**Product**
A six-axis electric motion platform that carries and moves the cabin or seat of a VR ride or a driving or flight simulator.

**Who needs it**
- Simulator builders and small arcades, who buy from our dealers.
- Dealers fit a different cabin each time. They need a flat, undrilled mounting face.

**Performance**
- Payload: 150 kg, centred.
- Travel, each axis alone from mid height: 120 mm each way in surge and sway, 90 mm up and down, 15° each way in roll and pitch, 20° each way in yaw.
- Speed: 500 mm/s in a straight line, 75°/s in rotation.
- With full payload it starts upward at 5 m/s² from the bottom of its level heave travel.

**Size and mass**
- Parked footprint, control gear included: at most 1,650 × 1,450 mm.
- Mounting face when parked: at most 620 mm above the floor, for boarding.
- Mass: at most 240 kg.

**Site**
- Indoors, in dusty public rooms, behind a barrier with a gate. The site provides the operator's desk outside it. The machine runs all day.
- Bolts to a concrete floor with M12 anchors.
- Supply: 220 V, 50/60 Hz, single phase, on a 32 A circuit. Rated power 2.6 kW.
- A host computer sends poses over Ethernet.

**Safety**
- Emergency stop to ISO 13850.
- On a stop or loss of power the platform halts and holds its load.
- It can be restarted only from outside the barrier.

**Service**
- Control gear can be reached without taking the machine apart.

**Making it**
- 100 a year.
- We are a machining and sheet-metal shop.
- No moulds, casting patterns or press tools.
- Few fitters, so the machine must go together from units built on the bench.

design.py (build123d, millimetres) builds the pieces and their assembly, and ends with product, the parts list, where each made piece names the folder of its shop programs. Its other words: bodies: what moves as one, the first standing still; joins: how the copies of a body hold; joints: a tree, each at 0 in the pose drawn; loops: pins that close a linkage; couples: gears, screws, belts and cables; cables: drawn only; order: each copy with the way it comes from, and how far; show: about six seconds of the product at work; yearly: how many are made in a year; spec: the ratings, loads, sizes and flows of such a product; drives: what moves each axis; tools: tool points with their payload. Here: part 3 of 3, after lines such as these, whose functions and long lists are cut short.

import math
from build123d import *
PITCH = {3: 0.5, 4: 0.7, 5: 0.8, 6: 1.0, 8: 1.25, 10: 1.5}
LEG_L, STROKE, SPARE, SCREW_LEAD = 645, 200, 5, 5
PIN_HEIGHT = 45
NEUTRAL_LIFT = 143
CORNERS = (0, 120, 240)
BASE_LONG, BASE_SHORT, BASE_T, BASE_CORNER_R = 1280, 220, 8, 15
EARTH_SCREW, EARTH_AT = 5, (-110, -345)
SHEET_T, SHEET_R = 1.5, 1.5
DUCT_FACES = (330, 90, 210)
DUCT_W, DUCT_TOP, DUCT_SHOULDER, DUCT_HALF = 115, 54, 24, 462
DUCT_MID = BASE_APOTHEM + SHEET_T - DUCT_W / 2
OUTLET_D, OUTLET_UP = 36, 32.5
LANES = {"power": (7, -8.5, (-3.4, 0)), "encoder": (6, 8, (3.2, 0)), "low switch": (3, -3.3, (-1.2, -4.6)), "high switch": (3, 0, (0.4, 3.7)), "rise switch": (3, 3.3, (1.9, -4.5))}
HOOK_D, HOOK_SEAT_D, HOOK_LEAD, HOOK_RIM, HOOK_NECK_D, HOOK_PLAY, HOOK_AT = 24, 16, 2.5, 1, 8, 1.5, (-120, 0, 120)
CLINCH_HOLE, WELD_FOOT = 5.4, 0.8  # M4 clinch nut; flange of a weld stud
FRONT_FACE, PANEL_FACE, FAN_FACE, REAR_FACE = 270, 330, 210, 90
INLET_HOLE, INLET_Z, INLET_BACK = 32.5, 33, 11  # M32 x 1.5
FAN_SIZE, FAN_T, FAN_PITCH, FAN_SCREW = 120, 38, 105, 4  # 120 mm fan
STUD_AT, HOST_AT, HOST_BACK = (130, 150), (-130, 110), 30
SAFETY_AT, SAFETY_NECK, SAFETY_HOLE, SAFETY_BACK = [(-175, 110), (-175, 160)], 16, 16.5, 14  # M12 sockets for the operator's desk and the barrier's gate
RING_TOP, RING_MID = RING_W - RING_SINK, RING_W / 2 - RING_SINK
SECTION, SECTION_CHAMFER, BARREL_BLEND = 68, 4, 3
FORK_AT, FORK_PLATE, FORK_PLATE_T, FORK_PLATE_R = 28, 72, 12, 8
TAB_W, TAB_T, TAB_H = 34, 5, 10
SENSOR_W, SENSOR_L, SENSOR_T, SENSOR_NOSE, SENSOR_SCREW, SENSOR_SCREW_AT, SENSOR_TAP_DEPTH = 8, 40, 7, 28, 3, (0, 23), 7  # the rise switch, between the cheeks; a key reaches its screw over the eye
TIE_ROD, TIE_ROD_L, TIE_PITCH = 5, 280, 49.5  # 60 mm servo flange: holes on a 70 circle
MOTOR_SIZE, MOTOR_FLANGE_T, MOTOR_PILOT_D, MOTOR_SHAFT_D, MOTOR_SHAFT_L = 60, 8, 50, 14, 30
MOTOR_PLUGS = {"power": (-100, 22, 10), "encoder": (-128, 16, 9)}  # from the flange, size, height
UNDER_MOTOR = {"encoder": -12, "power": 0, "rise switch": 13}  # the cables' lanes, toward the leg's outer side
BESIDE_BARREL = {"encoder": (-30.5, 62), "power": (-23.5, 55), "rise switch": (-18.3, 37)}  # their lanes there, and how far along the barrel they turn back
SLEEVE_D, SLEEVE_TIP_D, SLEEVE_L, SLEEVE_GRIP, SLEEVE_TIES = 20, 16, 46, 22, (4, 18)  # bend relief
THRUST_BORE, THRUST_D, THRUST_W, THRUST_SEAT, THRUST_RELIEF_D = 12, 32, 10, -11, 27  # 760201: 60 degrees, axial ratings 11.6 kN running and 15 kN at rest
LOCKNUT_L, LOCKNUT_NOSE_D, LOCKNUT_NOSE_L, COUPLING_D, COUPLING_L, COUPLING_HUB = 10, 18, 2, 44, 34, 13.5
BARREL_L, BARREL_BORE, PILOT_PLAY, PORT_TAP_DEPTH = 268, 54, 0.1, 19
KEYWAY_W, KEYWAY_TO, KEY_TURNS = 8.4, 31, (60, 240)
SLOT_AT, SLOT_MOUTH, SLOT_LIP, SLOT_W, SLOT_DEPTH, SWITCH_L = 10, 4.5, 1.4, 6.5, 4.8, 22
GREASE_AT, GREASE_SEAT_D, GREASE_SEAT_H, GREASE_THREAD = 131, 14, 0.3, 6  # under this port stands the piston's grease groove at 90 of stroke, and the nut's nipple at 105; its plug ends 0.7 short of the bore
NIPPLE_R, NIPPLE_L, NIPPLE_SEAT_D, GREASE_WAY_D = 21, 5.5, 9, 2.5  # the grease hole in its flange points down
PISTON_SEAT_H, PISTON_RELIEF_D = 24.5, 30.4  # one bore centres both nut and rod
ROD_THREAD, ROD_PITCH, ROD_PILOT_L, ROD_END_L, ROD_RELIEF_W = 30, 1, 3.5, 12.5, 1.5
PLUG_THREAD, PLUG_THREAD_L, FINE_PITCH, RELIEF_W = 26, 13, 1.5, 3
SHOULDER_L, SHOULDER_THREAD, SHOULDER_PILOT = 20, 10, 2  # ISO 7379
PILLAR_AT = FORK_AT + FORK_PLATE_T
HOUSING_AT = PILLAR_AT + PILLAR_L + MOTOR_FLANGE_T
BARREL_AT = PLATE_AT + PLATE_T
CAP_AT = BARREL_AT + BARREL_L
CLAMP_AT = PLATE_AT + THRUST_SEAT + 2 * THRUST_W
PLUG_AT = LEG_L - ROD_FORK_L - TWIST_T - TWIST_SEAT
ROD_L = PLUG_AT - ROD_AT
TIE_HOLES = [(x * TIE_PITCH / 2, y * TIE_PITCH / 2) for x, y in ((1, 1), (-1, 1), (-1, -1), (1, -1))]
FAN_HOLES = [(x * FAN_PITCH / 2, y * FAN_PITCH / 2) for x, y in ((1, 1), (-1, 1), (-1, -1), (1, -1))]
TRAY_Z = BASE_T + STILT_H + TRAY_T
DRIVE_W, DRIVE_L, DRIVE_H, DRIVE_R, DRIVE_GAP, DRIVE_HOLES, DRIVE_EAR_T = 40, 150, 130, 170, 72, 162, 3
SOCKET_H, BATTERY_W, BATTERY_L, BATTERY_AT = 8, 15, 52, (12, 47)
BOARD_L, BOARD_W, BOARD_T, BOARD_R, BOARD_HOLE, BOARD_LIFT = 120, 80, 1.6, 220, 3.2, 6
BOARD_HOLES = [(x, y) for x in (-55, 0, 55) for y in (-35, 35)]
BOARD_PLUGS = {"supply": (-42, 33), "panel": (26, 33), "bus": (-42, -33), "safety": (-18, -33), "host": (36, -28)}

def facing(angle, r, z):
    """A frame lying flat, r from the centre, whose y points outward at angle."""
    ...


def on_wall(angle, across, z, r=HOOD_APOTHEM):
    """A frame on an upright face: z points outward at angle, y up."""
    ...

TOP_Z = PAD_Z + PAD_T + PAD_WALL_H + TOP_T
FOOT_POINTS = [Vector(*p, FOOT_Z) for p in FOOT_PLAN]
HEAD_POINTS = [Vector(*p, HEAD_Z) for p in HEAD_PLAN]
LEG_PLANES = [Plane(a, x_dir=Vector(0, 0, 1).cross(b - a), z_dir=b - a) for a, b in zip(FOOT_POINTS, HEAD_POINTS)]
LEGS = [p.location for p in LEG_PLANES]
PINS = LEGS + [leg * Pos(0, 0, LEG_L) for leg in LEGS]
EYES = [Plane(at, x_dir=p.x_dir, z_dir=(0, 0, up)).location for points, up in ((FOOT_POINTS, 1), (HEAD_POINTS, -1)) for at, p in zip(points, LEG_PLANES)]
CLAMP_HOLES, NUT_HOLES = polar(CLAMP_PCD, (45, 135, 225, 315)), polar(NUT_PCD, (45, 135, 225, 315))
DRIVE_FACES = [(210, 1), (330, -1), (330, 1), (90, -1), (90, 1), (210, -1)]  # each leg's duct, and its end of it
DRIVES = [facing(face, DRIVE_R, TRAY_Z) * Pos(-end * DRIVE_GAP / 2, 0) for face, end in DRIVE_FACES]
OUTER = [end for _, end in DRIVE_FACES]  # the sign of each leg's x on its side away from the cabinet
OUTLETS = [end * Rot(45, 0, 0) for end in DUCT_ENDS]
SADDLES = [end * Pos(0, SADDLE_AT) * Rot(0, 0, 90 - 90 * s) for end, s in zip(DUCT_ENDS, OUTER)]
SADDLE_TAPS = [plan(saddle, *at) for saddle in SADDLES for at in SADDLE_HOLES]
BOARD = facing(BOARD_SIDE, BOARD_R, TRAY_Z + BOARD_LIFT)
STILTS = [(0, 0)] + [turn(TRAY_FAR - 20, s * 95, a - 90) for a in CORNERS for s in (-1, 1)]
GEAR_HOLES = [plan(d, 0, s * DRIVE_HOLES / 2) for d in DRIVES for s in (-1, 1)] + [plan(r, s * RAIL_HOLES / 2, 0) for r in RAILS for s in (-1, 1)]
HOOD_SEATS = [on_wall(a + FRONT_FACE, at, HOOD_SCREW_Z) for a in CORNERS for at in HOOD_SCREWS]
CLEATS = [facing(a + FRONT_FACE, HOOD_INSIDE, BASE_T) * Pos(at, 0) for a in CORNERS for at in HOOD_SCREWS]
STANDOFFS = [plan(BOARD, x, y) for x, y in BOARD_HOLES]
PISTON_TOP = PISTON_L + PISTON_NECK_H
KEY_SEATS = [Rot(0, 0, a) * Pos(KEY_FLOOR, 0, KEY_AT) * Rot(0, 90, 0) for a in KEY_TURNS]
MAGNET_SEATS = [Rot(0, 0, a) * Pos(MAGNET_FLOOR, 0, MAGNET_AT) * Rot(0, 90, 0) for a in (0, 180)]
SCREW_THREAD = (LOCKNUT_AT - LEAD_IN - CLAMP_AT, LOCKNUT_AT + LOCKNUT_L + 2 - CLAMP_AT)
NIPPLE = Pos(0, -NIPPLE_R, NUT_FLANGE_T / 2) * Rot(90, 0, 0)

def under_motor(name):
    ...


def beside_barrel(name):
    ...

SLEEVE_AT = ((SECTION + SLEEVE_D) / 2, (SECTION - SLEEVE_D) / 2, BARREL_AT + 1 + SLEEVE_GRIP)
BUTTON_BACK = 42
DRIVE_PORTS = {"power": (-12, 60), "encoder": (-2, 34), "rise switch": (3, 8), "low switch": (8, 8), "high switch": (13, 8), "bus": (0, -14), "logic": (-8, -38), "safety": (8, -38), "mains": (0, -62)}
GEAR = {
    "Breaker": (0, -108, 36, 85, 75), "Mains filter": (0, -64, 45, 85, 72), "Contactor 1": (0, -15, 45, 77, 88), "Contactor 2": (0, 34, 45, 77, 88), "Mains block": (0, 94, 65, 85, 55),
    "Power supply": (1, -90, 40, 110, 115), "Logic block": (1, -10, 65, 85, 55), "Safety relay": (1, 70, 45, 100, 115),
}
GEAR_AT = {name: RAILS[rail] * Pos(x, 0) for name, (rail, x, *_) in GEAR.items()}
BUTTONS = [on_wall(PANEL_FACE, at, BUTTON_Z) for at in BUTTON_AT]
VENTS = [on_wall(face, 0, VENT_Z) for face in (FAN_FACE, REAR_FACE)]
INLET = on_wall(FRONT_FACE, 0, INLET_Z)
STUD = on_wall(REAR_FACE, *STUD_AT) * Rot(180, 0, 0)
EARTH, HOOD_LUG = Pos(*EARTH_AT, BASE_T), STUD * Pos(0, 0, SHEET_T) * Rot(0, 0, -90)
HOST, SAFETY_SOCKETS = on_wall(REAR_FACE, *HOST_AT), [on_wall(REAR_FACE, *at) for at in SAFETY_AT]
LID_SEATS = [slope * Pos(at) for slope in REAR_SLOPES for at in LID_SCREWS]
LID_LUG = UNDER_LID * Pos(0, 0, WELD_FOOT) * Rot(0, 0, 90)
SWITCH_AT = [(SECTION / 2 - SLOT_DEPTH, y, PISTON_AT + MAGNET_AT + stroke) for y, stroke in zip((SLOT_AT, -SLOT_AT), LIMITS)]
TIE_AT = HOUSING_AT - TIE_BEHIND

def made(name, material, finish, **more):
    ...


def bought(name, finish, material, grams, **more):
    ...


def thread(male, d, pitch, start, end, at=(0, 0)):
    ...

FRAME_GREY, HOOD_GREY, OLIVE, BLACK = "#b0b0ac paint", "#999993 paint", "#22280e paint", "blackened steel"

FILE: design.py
STEEL, SILVER, PLASTIC = "steel", "aluminium", "black plastic"
MOTOR = "AC servo motor, 60 mm flange, 220 V 400 W, 1.27 Nm, 3000/6700 rpm, with 24 V brake of 1.9 Nm and multi-turn absolute encoder (17 bits a turn, 16 bits of turns)"
DRIVE = "AC servo drive 220 V 400 W, 2.8 A (9 A peak), CANopen, with safe torque off, brake output, braking resistor and plug-in 3.6 V encoder battery"
BALL_SCREW = "ball screw 16 x 5, C5, for 7000 rpm, with machined ends and a short end-deflector nut, its flange counterbored and its grease hole spot-faced"
SWIVEL_BEARING = "crossed roller bearing CRBH 5013 UU, 50 x 80 x 13"
THRUST_BEARING = "ball screw support bearing 760201 2RS, 60 degrees, 12 x 32 x 10, matched back to back"
TWIST_BEARING = "needle thrust bearing AXK 1226 with washers, 12 x 26 x 4"
START, SELECTOR = "push button 22 mm, green, lit, 24 V 3 A", "selector switch 22 mm, two positions, two contacts, 24 V 3 A"
STOP, PARK = "emergency stop button 22 mm, two opening contacts, 24 V 3 A", "push button 22 mm, red, 24 V 3 A"

PIECES = {
    **made("Base plate", "mild steel S235", FRAME_GREY), **made("Top plate", "mild steel S235", FRAME_GREY), **made("Pad plate", "mild steel S235", FRAME_GREY),
    **made("Pad wall", "mild steel S235", FRAME_GREY), **made("Pad web", "mild steel S235", FRAME_GREY),
    **made("Duct", "steel DC01", HOOD_GREY), **made("Duct end", "steel DC01", HOOD_GREY),
    **made("Front wall", "steel DC01", HOOD_GREY), **made("Rear wall", "steel DC01", HOOD_GREY), **made("Roof", "steel DC01", HOOD_GREY),
    **made("Lid", "steel DC01", HOOD_GREY), **made("Lid hook", "mild steel S235", HOOD_GREY), **made("Hood cleat", "aluminium 6061-T6", SILVER),
    **made("Mounting plate", "galvanised steel DX51D", "zinc steel"), **made("Stilt", "aluminium 6061-T6", SILVER), **made("Controller board", "FR4", "green plastic"),
    **made("Swivel disc", "steel C45", BLACK), **made("Shield ring", "stainless steel 303", "stainless steel"), **made("Clamp washer", "steel C45", BLACK),
    **made("Eye", "alloy steel 42CrMo4", BLACK), **made("Pin", "case-hardening steel 16MnCr5", STEEL),
    **made("Motor fork", "steel C45", BLACK), **made("Rod fork", "steel C45", BLACK), **made("Pillar", "stainless steel 304", "stainless steel"),
    **made("Coupling housing", "aluminium 6063-T6", SILVER), **made("Access cover", "aluminium 5052-H32", SILVER), **made("Bearing plate", "aluminium 6061-T6", SILVER),
    **made("Clamp ring", "steel C45", BLACK),
    **made("Barrel", "aluminium 6063-T6", OLIVE, threads=[thread(False, TIE_ROD, PITCH[TIE_ROD], 0, PORT_TAP_DEPTH, at) for at in TIE_HOLES]),
    **made("Front cap", "aluminium 6061-T6", SILVER), **made("Piston key", "acetal (POM)", "white plastic"),
    **made("Piston", "aluminium 6061-T6", SILVER, threads=[thread(False, ROD_THREAD, ROD_PITCH, PISTON_TOP, PISTON_SEAT_H + ROD_RELIEF_W)]),
    **made("Rod", "steel C45", "chrome", threads=[thread(True, ROD_THREAD, ROD_PITCH, ROD_PILOT_L, ROD_END_L - ROD_RELIEF_W), thread(False, PLUG_THREAD, FINE_PITCH, ROD_L, ROD_L - PLUG_THREAD_L)]),
    **made("Rod plug", "stainless steel 303", "stainless steel", threads=[thread(True, PLUG_THREAD, FINE_PITCH, -PLUG_THREAD_L, -RELIEF_W)]),
    **made("Tip guide", "acetal (POM)", "white plastic"),
    "Motor": bought(MOTOR, "#26262a paint", "aluminium", 1500), "Motor rotor": bought(MOTOR, STEEL, "steel", 400),
    "Coupling": bought("disc coupling 44 x 34 with clamp hubs, bores 14 and 10, 12 Nm", SILVER, "aluminium", 110),
    "Ball screw": bought(BALL_SCREW, STEEL, "steel", 430, threads=[thread(True, THRUST_BORE, 1, *SCREW_THREAD)]),
    "Ball nut": bought(BALL_SCREW, STEEL, "steel", 150, threads=[{"male": False, "d": GREASE_THREAD, "pitch": PITCH[GREASE_THREAD], "from": list(NIPPLE.position),
                                                                   "to": list((NIPPLE * Pos(0, 0, -NIPPLE_L - 1.5)).position)}]),
    "Locknut": bought("bearing locknut M12 x 1 with locking screw", BLACK, "steel", 15, threads=[thread(False, THRUST_BORE, 1, 0, LOCKNUT_L)]),
    "Thrust outer ring": bought(THRUST_BEARING, STEEL, "steel", 25), "Thrust inner ring": bought(THRUST_BEARING, STEEL, "steel", 15),
    "Swivel outer ring": bought(SWIVEL_BEARING, STEEL, "steel", 170), "Swivel inner ring": bought(SWIVEL_BEARING, STEEL, "steel", 120),
    "Eye bush": bought("flanged plain bush ISO 3547, steel-backed bronze with PTFE lining, 16 x 18 x 12, flange 24 x 1", "tin", "bronze", 6),
    "Twist bush": bought("plain bush ISO 3547, steel-backed bronze with PTFE lining, 12 x 14 x 6", "tin", "bronze", 2),
    "Rod bush": bought("plain bush ISO 3547, steel-backed bronze with PTFE lining, 32 x 36 x 12", "tin", "bronze", 19),
    "Disc spring": bought("disc spring DIN 2093, 23 x 12.2 x 1.25, free height 1.85", BLACK, "spring steel", 3),
    "Pressure washer": bought("hardened and ground bearing washer LS 1226, 12 x 26 x 2.75", STEEL, "steel", 9), "Twist shim": bought("shim DIN 988 12 x 18 x 0.5", STEEL, "steel", 0.6),
    "Cleat washer": bought("thick washer DIN 7349 M6, 17 x 3", "zinc steel", "steel", 5),
    "Twist bearing": bought(TWIST_BEARING, STEEL, "steel", 3), "Twist race": bought(TWIST_BEARING, STEEL, "steel", 3),
    "Shoulder screw": bought("shoulder screw ISO 7379 12 x 20, M10", BLACK, "steel", 43, threads=[thread(True, SHOULDER_THREAD, PITCH[SHOULDER_THREAD], -SHOULDER_L, -SHOULDER_L - 16)]),
    "Rear buffer": bought("polyurethane buffer ring 42 x 20 x 24, 95 Shore A", "black rubber", "rubber", 30),
    "Front buffer": bought("polyurethane buffer ring 46 x 36 x 18, 95 Shore A", "black rubber", "rubber", 14),
    "Wiper": bought("rod wiper 32 x 40 x 4/7, polyurethane in a steel case", "black rubber", "rubber", 6),
    "Wear band": bought("guide band 5.6 x 1.5, bronze-filled PTFE", "brown plastic", "PTFE", 2, flexible=True),
    "Grease nipple": bought("funnel grease nipple DIN 3405 M6", "zinc steel", "steel", 2, threads=[thread(True, GREASE_THREAD, PITCH[GREASE_THREAD], 0, -NIPPLE_L)]),
    "Limit switch": bought("bistable magnetic T-slot sensor 24 V 0.1 A, drop-in, with clamp screw and lead", PLASTIC, "PA6", 3),
    "Rise switch": bought("flat inductive sensor 8 x 40 x 7, range 1.5 mm, 24 V 0.1 A, normally open, with slotted nose, lead and plug", PLASTIC, "PA6", 3),
    "Cable tie": bought("cable tie 4.8 x 300", PLASTIC, "PA6", 2, flexible=True), "Barrel tie": bought("cable tie 4.8 x 370", PLASTIC, "PA6", 2, flexible=True),
    "Cable clamp": bought("cable saddle clamp for five cables", PLASTIC, "PA6", 5), "Bend relief": bought("slit rubber bend relief sleeve for a 14 mm bundle", "black rubber", "rubber", 7),
    "Lid seal": bought("self-adhesive EPDM sponge strip, hollow D profile, 9 wide", "black rubber", "foam", 40),
    "Grommet": bought("split rubber grommet for a 36 mm hole and a 14 mm bundle", "black rubber", "rubber", 7),
    "Servo drive": bought(DRIVE, "#d8d8d0 plastic", "PC-ABS V0", 900), "Encoder battery": bought(DRIVE, PLASTIC, "PC-ABS V0", 22),
    "Breaker": bought("two-pole circuit breaker C32, 230 V 32 A", "white plastic", "PA6 V0", 240), "Mains filter": bought("mains filter 250 V 32 A for DIN rail", "zinc steel", "steel", 550),
    "Contactor": bought("contactor 230 V 40 A, 24 V coil, with mirror contact", "grey plastic", "PA6 V0", 350),
    "Distribution block": bought("three-pole distribution block 250 V 40 A with eight fused ways", "grey plastic", "PA6 V0", 170),
    "Power supply": bought("DIN rail power supply 230 V to 24 V 5 A", SILVER, "aluminium", 600), "Safety relay": bought("two-channel safety relay 24 V 6 A with monitored reset and delayed outputs", "yellow plastic", "PA6 V0", 350),
    "DIN rail": bought("DIN rail 35 x 7.5 x 300", "zinc steel", "steel", 105), "Fan": bought("fan 120 x 38, 24 V 6 W", PLASTIC, "PBT-GF30 V0", 260),
    "Grille": bought("louvred fan grille 160 with filter mat and M4 brass inserts", "#73736e plastic", "ABS V0", 150, threads=[thread(False, FAN_SCREW, PITCH[FAN_SCREW], 0, 6.5, at) for at in FAN_HOLES]),

    "Inlet": bought("mains panel plug with an M32 neck, two poles and earth, 250 V 32 A", PLASTIC, "PA6 V0", 55, threads=[thread(True, 32, 1.5, 0, -INLET_BACK)]),
    "Inlet nut": bought("locknut M32", PLASTIC, "PA6", 6, threads=[thread(False, 32, 1.5, 0, 7)]),
    "Button collar": bought("sealing collar for 22 mm operators", PLASTIC, "PA6", 2), "Button nut": bought("panel nut M22 x 1", "zinc steel", "brass", 8, threads=[thread(False, 22, 1, 0, 4)]),
    **{name: bought(unit, "chrome", "zinc", 50, threads=[thread(True, 22, 1, 0, -12)]) for name, unit in (("Start button", START), ("Selector", SELECTOR), ("Emergency stop", STOP), ("Park button", PARK))},
    "Start cap": bought(START, "#35a53d plastic", "PC", 3), "Selector knob": bought(SELECTOR, PLASTIC, "PC", 5),
    "Mushroom": bought(STOP, "#9c1414 plastic", "PC", 14), "Park cap": bought(PARK, "#d2301e plastic", "PC", 6),
    "Host socket": bought("RJ45 panel coupler for a 22 mm hole", PLASTIC, "PA6 V0", 20, threads=[thread(True, 22, 1, 0, -12)]),
    "Safety socket": bought("M12 panel socket, 8 poles, 30 V 2 A, with an M16 x 1.5 neck", "nickel", "brass", 22, threads=[thread(True, SAFETY_NECK, 1.5, 0, -SAFETY_BACK)]),
    "Socket nut": bought("locknut M16 x 1.5", "nickel", "brass", 3, threads=[thread(False, SAFETY_NECK, 1.5, 0, 3)]),
    "Lid stud": bought("weld stud M5 x 12, ISO 13918 PT", STEEL, "steel", 2, threads=[thread(True, EARTH_SCREW, PITCH[EARTH_SCREW], WELD_FOOT, 12)]),
    "Earth lug": bought("ring terminal M5, 4 mm2", "tin", "copper", 2),
    **{name: {"bought": size} for name, size in {
        "Edge screw": "ISO7380 M3x8", "Fan screw": "ISO4762 M4x45", "Grille screw": "ISO7380 M4x6", "Earth stud": "STUD M5x12", "Earth nut": "ISO7040 M5", "Earth screw": "ISO4762 M5x8",
        "Mounting screw": "ISO4762 M6x16", "Gear screw": "ISO4762 M4x8", "Standoff": "STANDOFF M3x8", "Board screw": "ISO7380 M3x6", "Eye screw": "ISO10642 M8x25",
        "Tie rod": "ROD M5x280", "Tie nut": "ISO7040 M5", "Cover screw": "ISO10642 M3x8", "Clamp screw": "ISO10642 M4x12", "Tip clip": "DIN6799 8", "Nut screw": "ISO4762 M4x16",
        "Lid screw": "ISO7380 M4x6", "Clinch nut": "CLINCH M4", "Earth washer": "DIN137 M5", "Saddle screw": "ISO4762 M4x16", "Magnet": "MAGNET 8x3", "Cleat screw": "ISO4762 M6x22",
        "Hood screw": "ISO7380 M4x10", "Switch screw": "ISO7380 M3x12"}.items()},
    "Grease plug": {"bought": "ISO7380 M6x6", "finish": "zinc steel"},
    **{name: {"bought": size, "finish": BLACK} for name, size in {"Disc screw": "ISO10642 M6x20", "Set screw": "ISO4026 M5x10", "Cap screw": "ISO4762 M6x30"}.items()},
}

PER_SET = {"Disc screw": 4, "Set screw": 2, "Eye bush": 2, "Pillar": 4, "Tie rod": 4, "Tie nut": 4, "Cover screw": 4, "Thrust outer ring": 2, "Thrust inner ring": 2,
           "Clamp screw": 4, "Nut screw": len(NUT_HOLES), "Limit switch": 2, "Cap screw": 4, "Twist bearing": 2, "Twist race": 3, "Piston key": 2, "Wear band": 2, "Magnet": 2, "Barrel tie": 2}


def of(k, *names):
    """The copies of those pieces in leg k (1 to 6) or swivel k (feet 1 to 6, heads 7 to 12)."""
    return [f"{name}-{(k - 1) * PER_SET.get(name, 1) + n + 1}" for name in names for n in range(PER_SET.get(name, 1))]


def numbers(name, first, last):
    return [f"{name}-{n}" for n in range(first, last + 1)]


def way(frame, x=0, y=0, z=0):
    return list(Plane(frame).from_local_coords((x, y, z)) - frame.position)


def put(copies, toward, travel):
    return {"put": copies, "from": toward, "travel": travel}


def group(name, *steps):
    return {"group": name, "steps": list(steps)}


SIX = range(1, 7)
ABOVE, BELOW = [0, 0, 1], [0, 0, -1]
SWIVEL_FIXED = ("Swivel disc", "Disc screw", "Swivel outer ring")
SWIVEL_TURNING = ("Eye", "Eye bush", "Shield ring", "Swivel inner ring", "Clamp washer", "Eye screw")

BODIES = {"base": ["Base plate-1"], "platform": ["Top plate-1", *[c for k in (1, 2, 3) for c in of(k, "Pad wall", "Pad web", "Pad plate")], *[c for k in SIX for c in of(k + 6, *SWIVEL_FIXED)]]}
# The passive joints go as far as the six strokes can take them. All rated travels (120 across, 90 up and down, 15 degrees of tilt, 20 of yaw) lie between the limit switches;
# there each leg rises 39.9 degrees or more, and clears the roof by 60. A cylinder comes near the roof only by sinking about its foot pin, to under 33 degrees. Its rise switch is wired to
# stop all six legs at LEAST_RISE, whatever the controller asks: 50 is left there, and 25 when every leg has run on for the 12 that it needs from full speed
FOOT_SWIVEL, FOOT_PIN, TWIST, HEAD_PIN, HEAD_SWIVEL = [-27, 27], [-20, 9], [-62, 62], [-31, 46], [-60, 60]
JOINTS, LOOPS, COUPLES, SERVOS = [], [], [], []
for k, leg, foot, head in zip(SIX, LEG_PLANES, FOOT_POINTS, HEAD_POINTS):
    BODIES |= {
        f"foot {k}": of(k, *SWIVEL_TURNING),
        f"cylinder {k}": of(k, "Barrel", "Motor fork", "Pin", "Set screw", "Pillar", "Tie rod", "Tie nut", "Motor", "Cable tie", "Coupling housing", "Access cover", "Cover screw", "Bearing plate",
                            "Thrust outer ring", "Clamp ring", "Clamp screw", "Rear buffer", "Grease plug", "Limit switch", "Front cap", "Cap screw", "Rod bush", "Wiper",
                            "Rise switch", "Switch screw", "Barrel tie", "Bend relief"),
        f"spindle {k}": of(k, "Ball screw", "Motor rotor", "Coupling", "Locknut", "Thrust inner ring", "Tip guide", "Tip clip"),
        f"rod {k}": of(k, "Rod", "Ball nut", "Grease nipple", "Nut screw", "Piston", "Front buffer", "Wear band", "Piston key", "Magnet", "Rod plug", "Twist bearing", "Pressure washer", "Disc spring",
                       "Twist shim", "Shoulder screw") + of(k, "Twist race")[:1],
        f"fork {k}": of(k, "Rod fork", "Twist bush") + of(k, "Twist race")[1:] + of(k + 6, "Pin", "Set screw"),
        f"head {k}": of(k + 6, *SWIVEL_TURNING),
    }
    chain = [
        (f"foot swivel {k}", "hinge", "base", f"foot {k}", foot - Vector(0, 0, PIN_HEIGHT - RING_MID), ABOVE, FOOT_SWIVEL),
        (f"foot pin {k}", "hinge", f"foot {k}", f"cylinder {k}", foot, leg.x_dir, FOOT_PIN),
        (f"leg {k}", "slide", f"cylinder {k}", f"rod {k}", foot + leg.z_dir * CAP_AT, leg.z_dir, [0, STROKE]),
        (f"screw {k}", "hinge", f"cylinder {k}", f"spindle {k}", foot + leg.z_dir * (CLAMP_AT - THRUST_W), leg.z_dir, None),
        (f"twist {k}", "hinge", f"rod {k}", f"fork {k}", foot + leg.z_dir * PLUG_AT, leg.z_dir, TWIST),
        (f"head pin {k}", "hinge", f"fork {k}", f"head {k}", head, leg.x_dir, HEAD_PIN),
    ]
    if k == 1:
        chain.append(("head swivel 1", "hinge", "head 1", "platform", head + Vector(0, 0, PIN_HEIGHT - RING_MID), ABOVE, HEAD_SWIVEL))
    else:  # the other head swivels are the same hinge, each closing its loop at two points of its axis
        LOOPS += [{"between": [f"head {k}", "platform"], "at": list(head + Vector(0, 0, up)), "axis": ABOVE} for up in (0, PIN_HEIGHT - RING_MID)]
    JOINTS += [{"name": name, "type": kind, "on": on, "moves": moves, "at": list(at), "axis": list(axis), **({"range": span} if span else {})} for name, kind, on, moves, at, axis, span in chain]
    COUPLES.append({"follows": f"screw {k}", "drive": f"leg {k}", "ratio": -360 / SCREW_LEAD, "between": of(k, "Ball screw", "Ball nut"), "unit": True})
    # 1.27 Nm rated and 3.8 Nm peak through a 5 mm lead at 85%, and 6,700 rpm; above 250 mm/s the 400 W set the force, 610 N at full speed
    SERVOS.append({"joint": f"leg {k}", "by": of(k, "Motor", "Motor rotor"), "rated": 1350, "peak": 4000, "speed": 555, "brake": True})

# Hood, ducts and frame are TIG welded, and their seams dressed flush; the seams are drawn without their metal
JOINS = [[a, b, "weld"] for a, b in (("Front wall-1", "Rear wall-1"), ("Roof-1", "Front wall-1"), ("Roof-1", "Rear wall-1"))]
JOINS += [[f"Duct end-{k}", f"Duct-{DUCT_FACES.index(face) + 1}", "weld"] for k, (face, _) in zip(SIX, DRIVE_FACES)]
JOINS += [[f"{a}-{k}", b, "weld"] for k in (1, 2, 3) for a in ("Pad wall", "Pad web") for b in ("Top plate-1", f"Pad plate-{k}")]
JOINS += [[c, "Lid-1", "weld"] for c in [*numbers("Lid hook", 1, len(HOOK_AT)), "Lid stud-1"]]  # by stud gun
JOINS += [["Lid seal-1", "Roof-1", "glue"]]
ROOF_NUTS, GEAR_NUTS = numbers("Clinch nut", 1, len(LID_SEATS)), numbers("Clinch nut", len(LID_SEATS) + 1, len(LID_SEATS) + len(GEAR_HOLES))
JOINS += [[c, "Roof-1", "press"] for c in ROOF_NUTS] + [[c, "Mounting plate-1", "press"] for c in GEAR_NUTS]
JOINS += [["Earth stud-1", "Rear wall-1", "press"], *[[c, "Mounting plate-1", "press"] for c in numbers("Standoff", 1, len(STANDOFFS))]]
ON_RAILS = [["Breaker-1", "Mains filter-1", "Contactor-1", "Contactor-2", "Distribution block-1"], ["Power supply-1", "Distribution block-2", "Safety relay-1"]]
JOINS += [[c, f"DIN rail-{k}", "snap"] for k, copies in enumerate(ON_RAILS, 1) for c in copies]
for k in range(1, 13):
    JOINS += [[c, f"Eye-{k}", "press"] for c in of(k, "Eye bush")]
for k in SIX:
    JOINS += [[c, f"{b}-{k}", how] for a, b, how in (
        ("Rod bush", "Front cap", "press"), ("Wiper", "Front cap", "press"), ("Twist bush", "Rod fork", "press"), ("Front buffer", "Piston", "glue"), ("Rear buffer", "Clamp ring", "glue"),
        ("Magnet", "Piston", "glue"), ("Cable tie", "Motor", "tie"), ("Coupling", "Motor rotor", "clamp"), ("Coupling", "Ball screw", "clamp"), ("Limit switch", "Barrel", "clamp"),
        ("Barrel tie", "Barrel", "tie"), ("Barrel tie", "Bend relief", "tie"),
    ) for c in of(k, a)]
# The threads in legs and swivels are set in locking compound and can be undone
for k, (face, _) in zip(SIX, DRIVE_FACES):
    JOINS += [[c, f"{b}-{k}", "glue"] for a, b in (("Shoulder screw", "Rod plug"), ("Rod plug", "Rod"), ("Rod", "Piston"), ("Nut screw", "Piston"), ("Clamp screw", "Bearing plate"),
                                                   ("Cap screw", "Barrel"), ("Tie rod", "Barrel"), ("Switch screw", "Motor fork")) for c in of(k, a)]
    for swivel, fork, plate in ((k, "Motor fork", "Base plate-1"), (k + 6, "Rod fork", f"Pad plate-{CORNERS.index(face - REAR_FACE) + 1}")):
        JOINS += [[c, b, "glue"] for a, b in (("Eye screw", f"Eye-{swivel}"), ("Set screw", f"{fork}-{k}"), ("Disc screw", plate)) for c in of(swivel, a)]


def swivel_steps(k):
    eye = EYES[k - 1]
    under = way(eye, z=-1)
    return group(f"swivel {k}", {"put": of(k, "Eye")}, *[put([c], way(eye, x=s), 20) for c, s in zip(of(k, "Eye bush"), (1, -1))], put(of(k, "Shield ring"), under, 20),
                 put(of(k, "Swivel outer ring", "Swivel inner ring"), under, 15), put(of(k, "Clamp washer"), under, 15), put(of(k, "Eye screw"), under, 30))


def seated(k, toward):
    return [swivel_steps(k), put([f"@swivel {k}"], toward, 20), put(of(k, "Swivel disc"), toward, 70), put(of(k, "Disc screw"), toward, 25)]


def leg_steps(k):
    leg = LEGS[k - 1]
    out, back, under = way(leg, z=1), way(leg, z=-1), way(leg, y=-1)
    cages, races = of(k, "Twist bearing"), of(k, "Twist race")
    lower, upper = [cages[0], *races[:2]], [cages[1], races[2]]
    return group(
        f"leg {k}", {"put": of(k, "Ball screw", "Ball nut")}, put(of(k, "Grease nipple"), under, 15),
        group(f"piston {k}", {"put": of(k, "Piston")}, *[put([c], way(leg * seat, z=1), 10) for c, seat in zip(of(k, "Magnet", "Piston key"), MAGNET_SEATS + KEY_SEATS)],
              put(of(k, "Front buffer"), out, 25), *[put([c], way(leg * Rot(0, 0, a), y=1), 30) for c, a in zip(of(k, "Wear band"), KEY_TURNS)]),
        put([f"@piston {k}"], out, 260), put(of(k, "Nut screw"), back, 70), put(of(k, "Tip guide"), out, 20), put(of(k, "Tip clip"), way(leg, x=-1), 20), put(of(k, "Rod"), out, 230),
        group(f"thrust block {k}", {"put": of(k, "Bearing plate")}, *[put(list(pair), out, 30) for pair in zip(of(k, "Thrust outer ring"), of(k, "Thrust inner ring"))],
              put(of(k, "Clamp ring"), out, 15), put(of(k, "Clamp screw"), out, 20), put(of(k, "Rear buffer"), out, 10)),
        put([f"@thrust block {k}"], back, 70), put(of(k, "Locknut"), back, 30), put(of(k, "Coupling"), back, 20),
        put(of(k, "Barrel"), out, 320), put(of(k, "Grease plug"), under, 15),
        group(f"nose {k}", {"put": of(k, "Front cap")}, put(of(k, "Rod bush"), back, 25), put(of(k, "Wiper"), out, 10)),
        put([f"@nose {k}"], out, 50), put(of(k, "Cap screw"), out, 45),
        group(f"rod end {k}", {"put": of(k, "Rod plug")}, put(lower, out, 10), group(f"rod fork {k}", {"put": of(k, "Rod fork")}, put(of(k, "Twist bush"), back, 10)),
              put([f"@rod fork {k}"], out, 10), put(upper, out, 65), *[put(of(k, name), out, 60) for name in ("Pressure washer", "Disc spring", "Twist shim")], put(of(k, "Shoulder screw"), out, 95)),
        put([f"@rod end {k}"], out, 40), put(of(k, "Tie rod"), back, 90), put(of(k, "Coupling housing"), back, 250), put(of(k, "Motor", "Motor rotor"), back, 220),
        put(of(k, "Access cover"), under, 10), put(of(k, "Cover screw"), under, 15),
        put(of(k, "Pillar"), back, 175), put(of(k, "Motor fork"), back, 35), put(of(k, "Tie nut"), back, 50), put(of(k, "Rise switch"), back, 50), put(of(k, "Switch screw"), back, 60))


def pinned(k):
    pin = PINS[k - 1]
    return [put(of(k, "Pin"), way(pin, x=1 if k % 2 else -1), 55), put(of(k, "Set screw"), way(pin, y=1 if k <= 6 else -1), 15)]


def duct_steps(n, face):
    ends, out = [k for k in SIX if DRIVE_FACES[k - 1][0] == face], way(on_wall(face, 0, 0), z=1)
    return [group(f"duct {n}", {"put": [f"Duct-{n}"]}, *[put(of(k, name), way(OUTLETS[k - 1], z=1), 10) for name in ("Duct end", "Grommet") for k in ends]),
            {"put": [f"@duct {n}"], "path": [[0, 0, 20], way(on_wall(face, 0, 0), z=DUCT_W + 30)]}, put(numbers("Edge screw", 5 * n - 4, 5 * n), out, 12)]


def outward(frame, sign=1):
    return way(frame, z=sign)


OPERATORS = [("Start button-1", "Start cap-1"), ("Selector-1", "Selector knob-1"), ("Emergency stop-1", "Mushroom-1"), ("Park button-1", "Park cap-1")]
ORDER = [
    {"put": ["Base plate-1"]}, *[step for k in SIX for step in seated(k, ABOVE)],
    put(["Earth lug-2"], ABOVE, 10), put(["Earth washer-1"], ABOVE, 10), put(["Earth screw-1"], ABOVE, 12), put(numbers("Stilt", 1, len(STILTS)), ABOVE, 10),
    group("electrics", {"put": ["Mounting plate-1"]}, put(numbers("Standoff", 1, len(STANDOFFS)) + GEAR_NUTS, BELOW, 12), put(numbers("DIN rail", 1, 2), ABOVE, 10),
          *[put(of(k, "Servo drive", "Encoder battery"), ABOVE, 10) for k in SIX],
          put(numbers("Gear screw", 1, len(GEAR_HOLES)), ABOVE, 140), put(ON_RAILS[0] + ON_RAILS[1], ABOVE, 15), put(["Controller board-1"], ABOVE, 10), put(numbers("Board screw", 1, len(BOARD_HOLES)), ABOVE, 10)),
    put(["@electrics"], ABOVE, 20), put(numbers("Mounting screw", 1, len(STILTS)), ABOVE, 20),
    put(numbers("Cable clamp", 1, len(SADDLES)), ABOVE, 10), put(numbers("Saddle screw", 1, len(SADDLE_TAPS)), ABOVE, 20),
    *[put(numbers(name, 1, len(CLEATS)), ABOVE, 25) for name in ("Hood cleat", "Cleat washer", "Cleat screw")],
    group("hood", {"put": ["Front wall-1"]}, put(["Rear wall-1"], [0, 1, 0], 20), put(["Roof-1"], ABOVE, 20), *[put([c], outward(seat), 10) for c, seat in zip(ROOF_NUTS, LID_SEATS)],
          put(["Lid seal-1"], ABOVE, 10), put(["Earth stud-1"], outward(STUD, -1), 15),
          put(["Earth lug-1"], outward(STUD), 15), put(["Earth nut-1"], outward(STUD), 15), put(["Inlet-1"], outward(INLET), 15), put(["Inlet nut-1"], outward(INLET, -1), 15),
          *[put([f"Grille-{n}"], outward(vent), 10) for n, vent in enumerate(VENTS, 1)], put(["Fan-1"], outward(VENTS[0], -1), 10),
          put(numbers("Fan screw", 1, 4), outward(VENTS[0], -1), 50), put(numbers("Grille screw", 1, 4), outward(VENTS[1], -1), 10),
          put(numbers("Button collar", 1, 3), outward(BUTTONS[0]), 10), *[put(list(pair), outward(BUTTONS[0]), 55) for pair in OPERATORS], put(numbers("Button nut", 1, 4), outward(BUTTONS[0], -1), 50),
          put(["Host socket-1"], outward(HOST), 40), put(["Button nut-5"], outward(HOST, -1), 40),
          put(numbers("Safety socket", 1, 2), outward(HOST), 20), put(numbers("Socket nut", 1, 2), outward(HOST, -1), 20)),
    put(["@hood"], ABOVE, 200), *[put([f"Hood screw-{n}"], outward(seat), 15) for n, seat in enumerate(HOOD_SEATS, 1)],
    *[step for n, face in enumerate(DUCT_FACES, 1) for step in duct_steps(n, face)],
    group("lid", {"put": ["Lid-1"]}, put([*numbers("Lid hook", 1, len(HOOK_AT)), "Lid stud-1"], BELOW, 10), put(["Earth lug-3"], BELOW, 15), put(["Earth nut-2"], BELOW, 15)),
    {"put": ["@lid"], "path": [[0, HOOK_D / 2, 0], [0, 0, 30]]}, *[put([f"Lid screw-{n}"], outward(seat, -1), 10) for n, seat in enumerate(LID_SEATS, 1)],
    *[step for k in SIX for step in (leg_steps(k), put([f"@leg {k}"], outward(LEGS[k - 1]), 45), *pinned(k))],
    group("frame", {"put": ["Top plate-1"]}, *[put(numbers(name, 1, 3), BELOW, 35) for name in ("Pad wall", "Pad web", "Pad plate")], *[step for k in SIX for step in seated(k + 6, BELOW)]),
    put(["@frame"], ABOVE, 60), *[step for k in SIX for step in pinned(k + 6)],
    # The harnesses lie in the ducts already: each is plugged into its motor and rise switch, and its two limit switches are dropped into their slots
    *[step for k, leg, s in zip(SIX, LEGS, OUTER) for step in (
        {"put": of(k, "Limit switch"), "path": [way(leg, x=10 * s), way(leg, y=SECTION)]}, put(of(k, "Bend relief"), way(leg, x=s), 20), {"put": of(k, "Cable tie", "Barrel tie"), "in_place": "tied"})],
]

BEND_RADIUS = 3.3  # in diameters, where a cable lies still
DROP_R = 292  # where the cables come down from the drives
# From the bend relief to the grommet, 275 of each bundle hang free beside the leg: these are places and headings of that loop. In no pose is it bent tighter than R70, 10 diameters of the power cable
LOOP = [((48, 35, 198), (3, 4, -23)), ((51, 27, 141), (0, -1, -2)), ((46, -3, 108), (-2, -8, -5))]
PORT_Z, PLUG_TOP = DRIVE_H + SOCKET_H, 9


def spot(frame, x=0, y=0, z=0):
    return (frame * Pos(x, y, z)).position


def rounded(d, body, corners):
    """Places and headings of a cable that runs straight from corner to corner, and round them in arcs."""
    through = [(corners[0], corners[1] - corners[0])]
    for a, b, c in zip(corners, corners[1:], corners[2:]):
        u, v = (b - a).normalized(), (c - b).normalized()
        half, r = math.radians(u.get_angle(v) / 2), BEND_RADIUS * d
        through += [(b - u * r * math.tan(half), u), (b + (v - u).normalized() * r * (1 / math.cos(half) - 1), u + v), (b + v * r * math.tan(half), v)]
    through.append((corners[-1], corners[-1] - corners[-2]))
    return [[body, list(p), list(heading.normalized())] for p, heading in through]


def on_leg(name):
    """A cable's corners on the cylinder, x toward its outer side: from its plug or switch to the barrel's side, and back through the bend relief."""
    x, y = SLEEVE_AT[0] + LANES[name][2][0], SLEEVE_AT[1] + LANES[name][2][1]
    tip = (x, y, SLEEVE_AT[2] - SLEEVE_L)
    if name not in UNDER_MOTOR:
        floor, slot, z = SWITCH_AT[name == "high switch"]
        lead, face = [(floor + 1.7, slot, z - SWITCH_L / 2)], SECTION / 2 + 1.7
        if name == "low switch":
            return [*lead, (floor + 1.7, slot, z - SWITCH_L / 2 - 4), (face, slot, z - SWITCH_L / 2 - 11), (x, y, SLEEVE_AT[2] + 4), tip]
        return [*lead, (floor + 1.7, slot, BARREL_AT + 107), (face, slot, BARREL_AT + 93), (x, y, BARREL_AT + 67), tip]
    (lane, low), (side, up), back = under_motor(name), beside_barrel(name), BARREL_AT + BESIDE_BARREL[name][1]
    if name == "power":
        at, size, _ = MOTOR_PLUGS[name]
        start = [(lane, low, HOUSING_AT + at + size / 2), (lane, low, TIE_AT + 8), (side, low, HOUSING_AT - 22), (side, up, HOUSING_AT - 1)]
    elif name == "encoder":
        at, size, _ = MOTOR_PLUGS[name]
        z = HOUSING_AT + at
        start = [(-size / 2, low, z), (-MOTOR_SIZE / 2, low, z), (-MOTOR_SIZE / 2, low, z + 30), (lane, low, TIE_AT - 12), (lane, low, TIE_AT + 10), (side, low, HOUSING_AT - 5), (side, up, HOUSING_AT + 32)]
    else:
        z, clear = FORK_AT - SENSOR_T / 2, -FORK_PLATE / 2 - 5
        start = [(0, SENSOR_NOSE - SENSOR_L, z), (0, clear, z), (lane, clear, PILLAR_AT + TAB_H), (lane, low, PILLAR_AT + 35), (lane, low, TIE_AT + 6), (side - 2, low, TIE_AT + 18), (side, up, HOUSING_AT - 16)]
    return [*start, (side, up, back), (x, y, back), tip]


def leg_cable(k, name):
    """Along the cylinder, through the free loop, grommet, duct and notch, and over to the drive's socket."""
    (d, lane, (out, up)), (face, s), leg, outlet = LANES[name], DRIVE_FACES[k - 1], LEGS[k - 1], OUTLETS[k - 1]
    body, side, floor = f"cylinder {k}", facing(face, 0, 0), BASE_T + d / 2 + 0.2
    sections = [leg * Plane((s * x, y, z), x_dir=(0, -w, v), z_dir=(s * u, v, w)).location for (x, y, z), (u, v, w) in LOOP]
    loop = [[body, list(spot(section, up, s * out)), outward(section)] for section in sections]
    x, y = DRIVE_PORTS[name][0] - s * DRIVE_GAP / 2, DRIVE_R + DRIVE_PORTS[name][1]
    mouth = [spot(outlet, -s * out, OUTLET_UP - up, z) for z in (SHEET_T + 2, -4)]
    foot = spot(outlet, -s * lane, OUTLET_UP - up, (floor - BASE_T) * math.sqrt(2) - OUTLET_UP + up)
    arch = TRAY_Z + PORT_Z + 30
    inside = [(x, DUCT_MID + lane, floor), (x, DROP_R, floor), (x, DROP_R, arch), (x, y, arch), (x, y, TRAY_Z + PORT_Z)]
    through = rounded(d, body, [spot(leg, s * x, y, z) for x, y, z in on_leg(name)]) + loop + rounded(d, "base", [*mouth, foot, *[spot(side, *p) for p in inside]])
    return {"d": d, "finish": "black rubber", "through": through}


def terminal(name, end, x=0, out=0):
    """On the shelf of a unit on the rail: end 1 toward the wall, -1 toward the middle."""
    *_, length, height = GEAR[name]
    return [spot(GEAR_AT[name], x, end * (length / 2 - 10 + out), height - 14)]


def drive_socket(k, name, y=0):
    return [spot(DRIVES[k - 1], DRIVE_PORTS[name][0], DRIVE_PORTS[name][1] + y, PORT_Z)]


def board_plug(name, x=0):
    return [spot(BOARD, BOARD_PLUGS[name][0] + x, BOARD_PLUGS[name][1], BOARD_T + PLUG_TOP)]


def behind(frame, x, y, back, run):
    return [spot(frame, x, y, -back), spot(frame, x, y, -back - run)]


def wire(d, finish, z, start, end):
    """Rises from both ends, and crosses the cabinet at height z."""
    return {"d": d, "finish": finish, "through": rounded(d, "base", [*start, *[Vector(p.X, p.Y, z) for p in (start[-1], end[-1])], *end[::-1]])}


#   220 V AC, 32 A in 4 mm2 (six drives draw 24 A at their rated output): inlet, breaker, filter, the two contactors in series, mains block; from there 10 A fuses and 3 x 1.5 mm2 to each drive.
#   The residual current breaker, of type B for the drives, is in the building's supply
#   24 V DC, 5 A, always on: power supply behind the filter, logic block; board 0.3 A, fan 0.25 A, the drives' logic and switches 6 x 0.25 A, safety relay with contactor coils 0.5 A
#   24 V DC, switched by the safety relay's delayed contacts: brakes and both channels of safe torque off, 6 x 0.35 A, by a cable of their own from drive to drive
#   5 V DC, 0.2 A: from each drive to its encoder.  3.6 V: the battery on each drive keeps the encoder's count of turns without mains.  3.3 V DC, 0.5 A: converter on the controller board
#   Earth, 4 mm2: inlet to mains block; from there a wire each to base, hood, lid and filter, and a core to each drive and on to its motor
# Motor k (2.8 A, 9 A peak) and its brake: drive k, by the power cable (U, V, W and earth 0.75 mm2, brake 0.5 mm2); its encoder, both limit switches and the rise switch: drive k, by their own cables, all for continuous flexing
# Stop loop, two channels in series: emergency stop on the hood, socket 1 (the operator's and the rider's stop), socket 2 (the barrier's gate switch), safety relay. An empty socket is a stop
# Reset loop, the only way to power the drives, all in series: safety relay, the selector's second contact (open at service), both contactors' mirror contacts, the contact of the board's enable relay,
# and through socket 1 the reset button of the operator's desk, which stands outside the barrier and in sight of the platform. Nothing inside the barrier can start it
# On a stop the relay tells the board, and the drives halt the legs and close the brakes; 0.3 s later it cuts torque, brake supply and both contactors. Logic, bus and encoders stay alive
# Four more cores of the logic cable join all drives, past the controller. Halt: a drive's fault or an open rise switch (a broken lead too) brakes all six at peak torque.
# Creep: a leg below its low switch limits the speed of all six, not their force. Parked: with all six below their low switches the rise switches are bridged; they must open then, which tests them
# Release: a spring-return key on the operator's desk, through the last two poles of socket 1 and the logic block. While it is held, the rise switches are bridged and all six legs creep,
# so that the frame can be driven out of a trip and parked; the stop loop, the limit switches and a drive's fault still act
# The hood's green and red buttons move nothing: green makes the controller ready and lights, red keeps the frame parked. They and the selector's first contact: panel plug of the board
# Drives: CANopen from the board, from one to the next.  Host: Ethernet from the socket in the rear wall
MAINS, LOGIC, SAFETY, SIGNAL, PROTECTIVE = "black rubber", "blue plastic", "yellow plastic", "grey plastic", "green plastic"
CHAIN, SUPPLY_CHAIN = (6, 1, 2, 3, 4, 5), (3, 4, 5, 6, 1, 2)
CABLES = [leg_cable(k, name) for k in SIX for name in LANES] + [
    wire(8, MAINS, 120, behind(INLET, 7, 0, INLET_BACK, 45), terminal("Breaker", 1)),
    wire(8, MAINS, 108, terminal("Breaker", -1, -5), terminal("Mains filter", -1, 5)),
    wire(8, MAINS, 120, terminal("Mains filter", 1, 1), terminal("Contactor 1", 1, 6)),
    wire(8, MAINS, 120, terminal("Contactor 1", -1, -3), terminal("Contactor 2", -1, 3)),
    wire(8, MAINS, 120, terminal("Contactor 2", 1, -6), terminal("Mains block", 1, -12)),
    *[wire(7, MAINS, z, terminal("Mains block", -1, x), drive_socket(k, "mains")) for k, x, z in ((2, -25, 195), (3, -15, 220), (4, -5, 220), (5, 5, 220), (6, 15, 200), (1, 25, 210))],
    wire(6, MAINS, 215, terminal("Mains filter", 1, -10), terminal("Power supply", 1)),
    wire(4.2, PROTECTIVE, 84, behind(INLET, -8, -4, INLET_BACK, 30), terminal("Mains block", 1, 0)),
    wire(4.2, PROTECTIVE, 84, [spot(EARTH, 16, 0, 2), spot(EARTH, 32, 0, 2)], terminal("Mains block", 1, 12)),
    wire(4.2, PROTECTIVE, 220, [spot(HOOD_LUG, 16, 0, 2)], terminal("Mains block", 1, 24)),
    wire(4.2, PROTECTIVE, 104, terminal("Mains filter", 1, 17, 6), terminal("Mains block", 1, -26, 6)),
    wire(4.2, PROTECTIVE, 246, [spot(LID_LUG, 16, 0, 2), spot(LID_LUG, 110, 0, 2)], terminal("Mains block", 1, 29, 6)),
    wire(5, LOGIC, 140, terminal("Power supply", -1), terminal("Logic block", -1, -22)),
    wire(5, LOGIC, 140, terminal("Logic block", 1, 20), terminal("Safety relay", 1, -6)),
    wire(4, LOGIC, 230, terminal("Logic block", -1, -8), board_plug("supply")),
    wire(4, LOGIC, 210, terminal("Logic block", -1, 6), behind(VENTS[0], 58, 44, SHEET_T + FAN_T, 18)),
    wire(5, LOGIC, 175, terminal("Logic block", -1, 20), drive_socket(SUPPLY_CHAIN[0], "logic", 4)),
    wire(5, SAFETY, 181, terminal("Safety relay", -1, 16), drive_socket(SUPPLY_CHAIN[0], "safety", 4)),
    *[wire(5, finish, z, drive_socket(a, port, -4), drive_socket(b, port, 4)) for port, finish, z in (("logic", LOGIC, 175), ("safety", SAFETY, 181)) for a, b in zip(SUPPLY_CHAIN, SUPPLY_CHAIN[1:])],
    wire(5, SAFETY, 180, behind(BUTTONS[2], 0, 0, BUTTON_BACK, 20), terminal("Safety relay", 1, 6)),
    *[wire(6, SAFETY, z, behind(socket, 0, 0, SAFETY_BACK, run), terminal("Safety relay", 1, x)) for socket, run, z, x in zip(SAFETY_SOCKETS, (50, 25), (160, 205), (-18, -12))],
    wire(4, SIGNAL, 150, behind(SAFETY_SOCKETS[0], -4, 4, SAFETY_BACK, 22), terminal("Logic block", 1, 6)),
    wire(4, SIGNAL, 195, behind(BUTTONS[1], 4, 0, BUTTON_BACK, 20), terminal("Safety relay", 1, 0)),
    *[wire(4, SIGNAL, z, terminal("Safety relay", -1, x), terminal(name, 1, 14 * s)) for name, x, s, z in (("Contactor 1", 7, 1, 190), ("Contactor 2", 0, -1, 195))],
    wire(4, SIGNAL, 195, terminal("Safety relay", -1, -7), board_plug("safety")),
    *[wire(4, SIGNAL, z, behind(BUTTONS[n], across, 0, BUTTON_BACK, 20), board_plug("panel", x)) for n, across, x, z in ((0, 0, 7, 240), (1, -4, -3.5, 200), (3, 0, -10.5, 205))],
    wire(5, SIGNAL, 180, board_plug("bus"), drive_socket(CHAIN[0], "bus", -4)),
    *[wire(5, SIGNAL, 185, drive_socket(a, "bus", 4), drive_socket(b, "bus", -4)) for a, b in zip(CHAIN, CHAIN[1:])],
    wire(5, SIGNAL, 250, behind(HOST, 0, 0, HOST_BACK, 25), behind(BOARD * Pos(*BOARD_PLUGS["host"]) * Rot(-90, 0, 0), 0, -BOARD_T - 7, 0, 50)),
]


def pose(seconds, surge=0, sway=0, heave=0, roll=0, pitch=0, yaw=0):
    place = Pos(surge, sway, TOP_Z + NEUTRAL_LIFT + heave) * Rot(roll, pitch, yaw) * Pos(0, 0, -TOP_Z)
    return {"move": {f"leg {k}": round(((place * Pos(head)).position - foot).length - LEG_L, 1) for k, foot, head in zip(SIX, FOOT_POINTS, HEAD_POINTS)}, "seconds": seconds}


# Legs and joints have no guards: the platform runs anchored to the floor, behind the ride's barrier
product = {
    "name": "Six-axis electric motion platform",
    "yearly": 100,
    "pieces": PIECES,
    "bodies": BODIES,
    "joins": JOINS,
    "joints": JOINTS,
    "loops": LOOPS,
    "couples": COUPLES,
    "drives": SERVOS,
    "tools": [{"on": "Top plate-1", "at": [0, 0, TOP_Z], "payload_kg": 150}],
    "cables": CABLES,
    "order": ORDER,
    "show": [pose(1, heave=90), pose(0.6, roll=15), pose(0.7, roll=-15), pose(0.6, pitch=15), pose(0.7, pitch=-15), pose(0.6, yaw=20), pose(0.8, yaw=-20),
             pose(0.6, surge=120), pose(0.6, sway=120), pose(0.5, heave=-90), pose(0.5, heave=-NEUTRAL_LIFT)],
    "spec": {"grams": 200000, "size": [1500, 1300, None], "volts": 220, "watts": 2600},
}
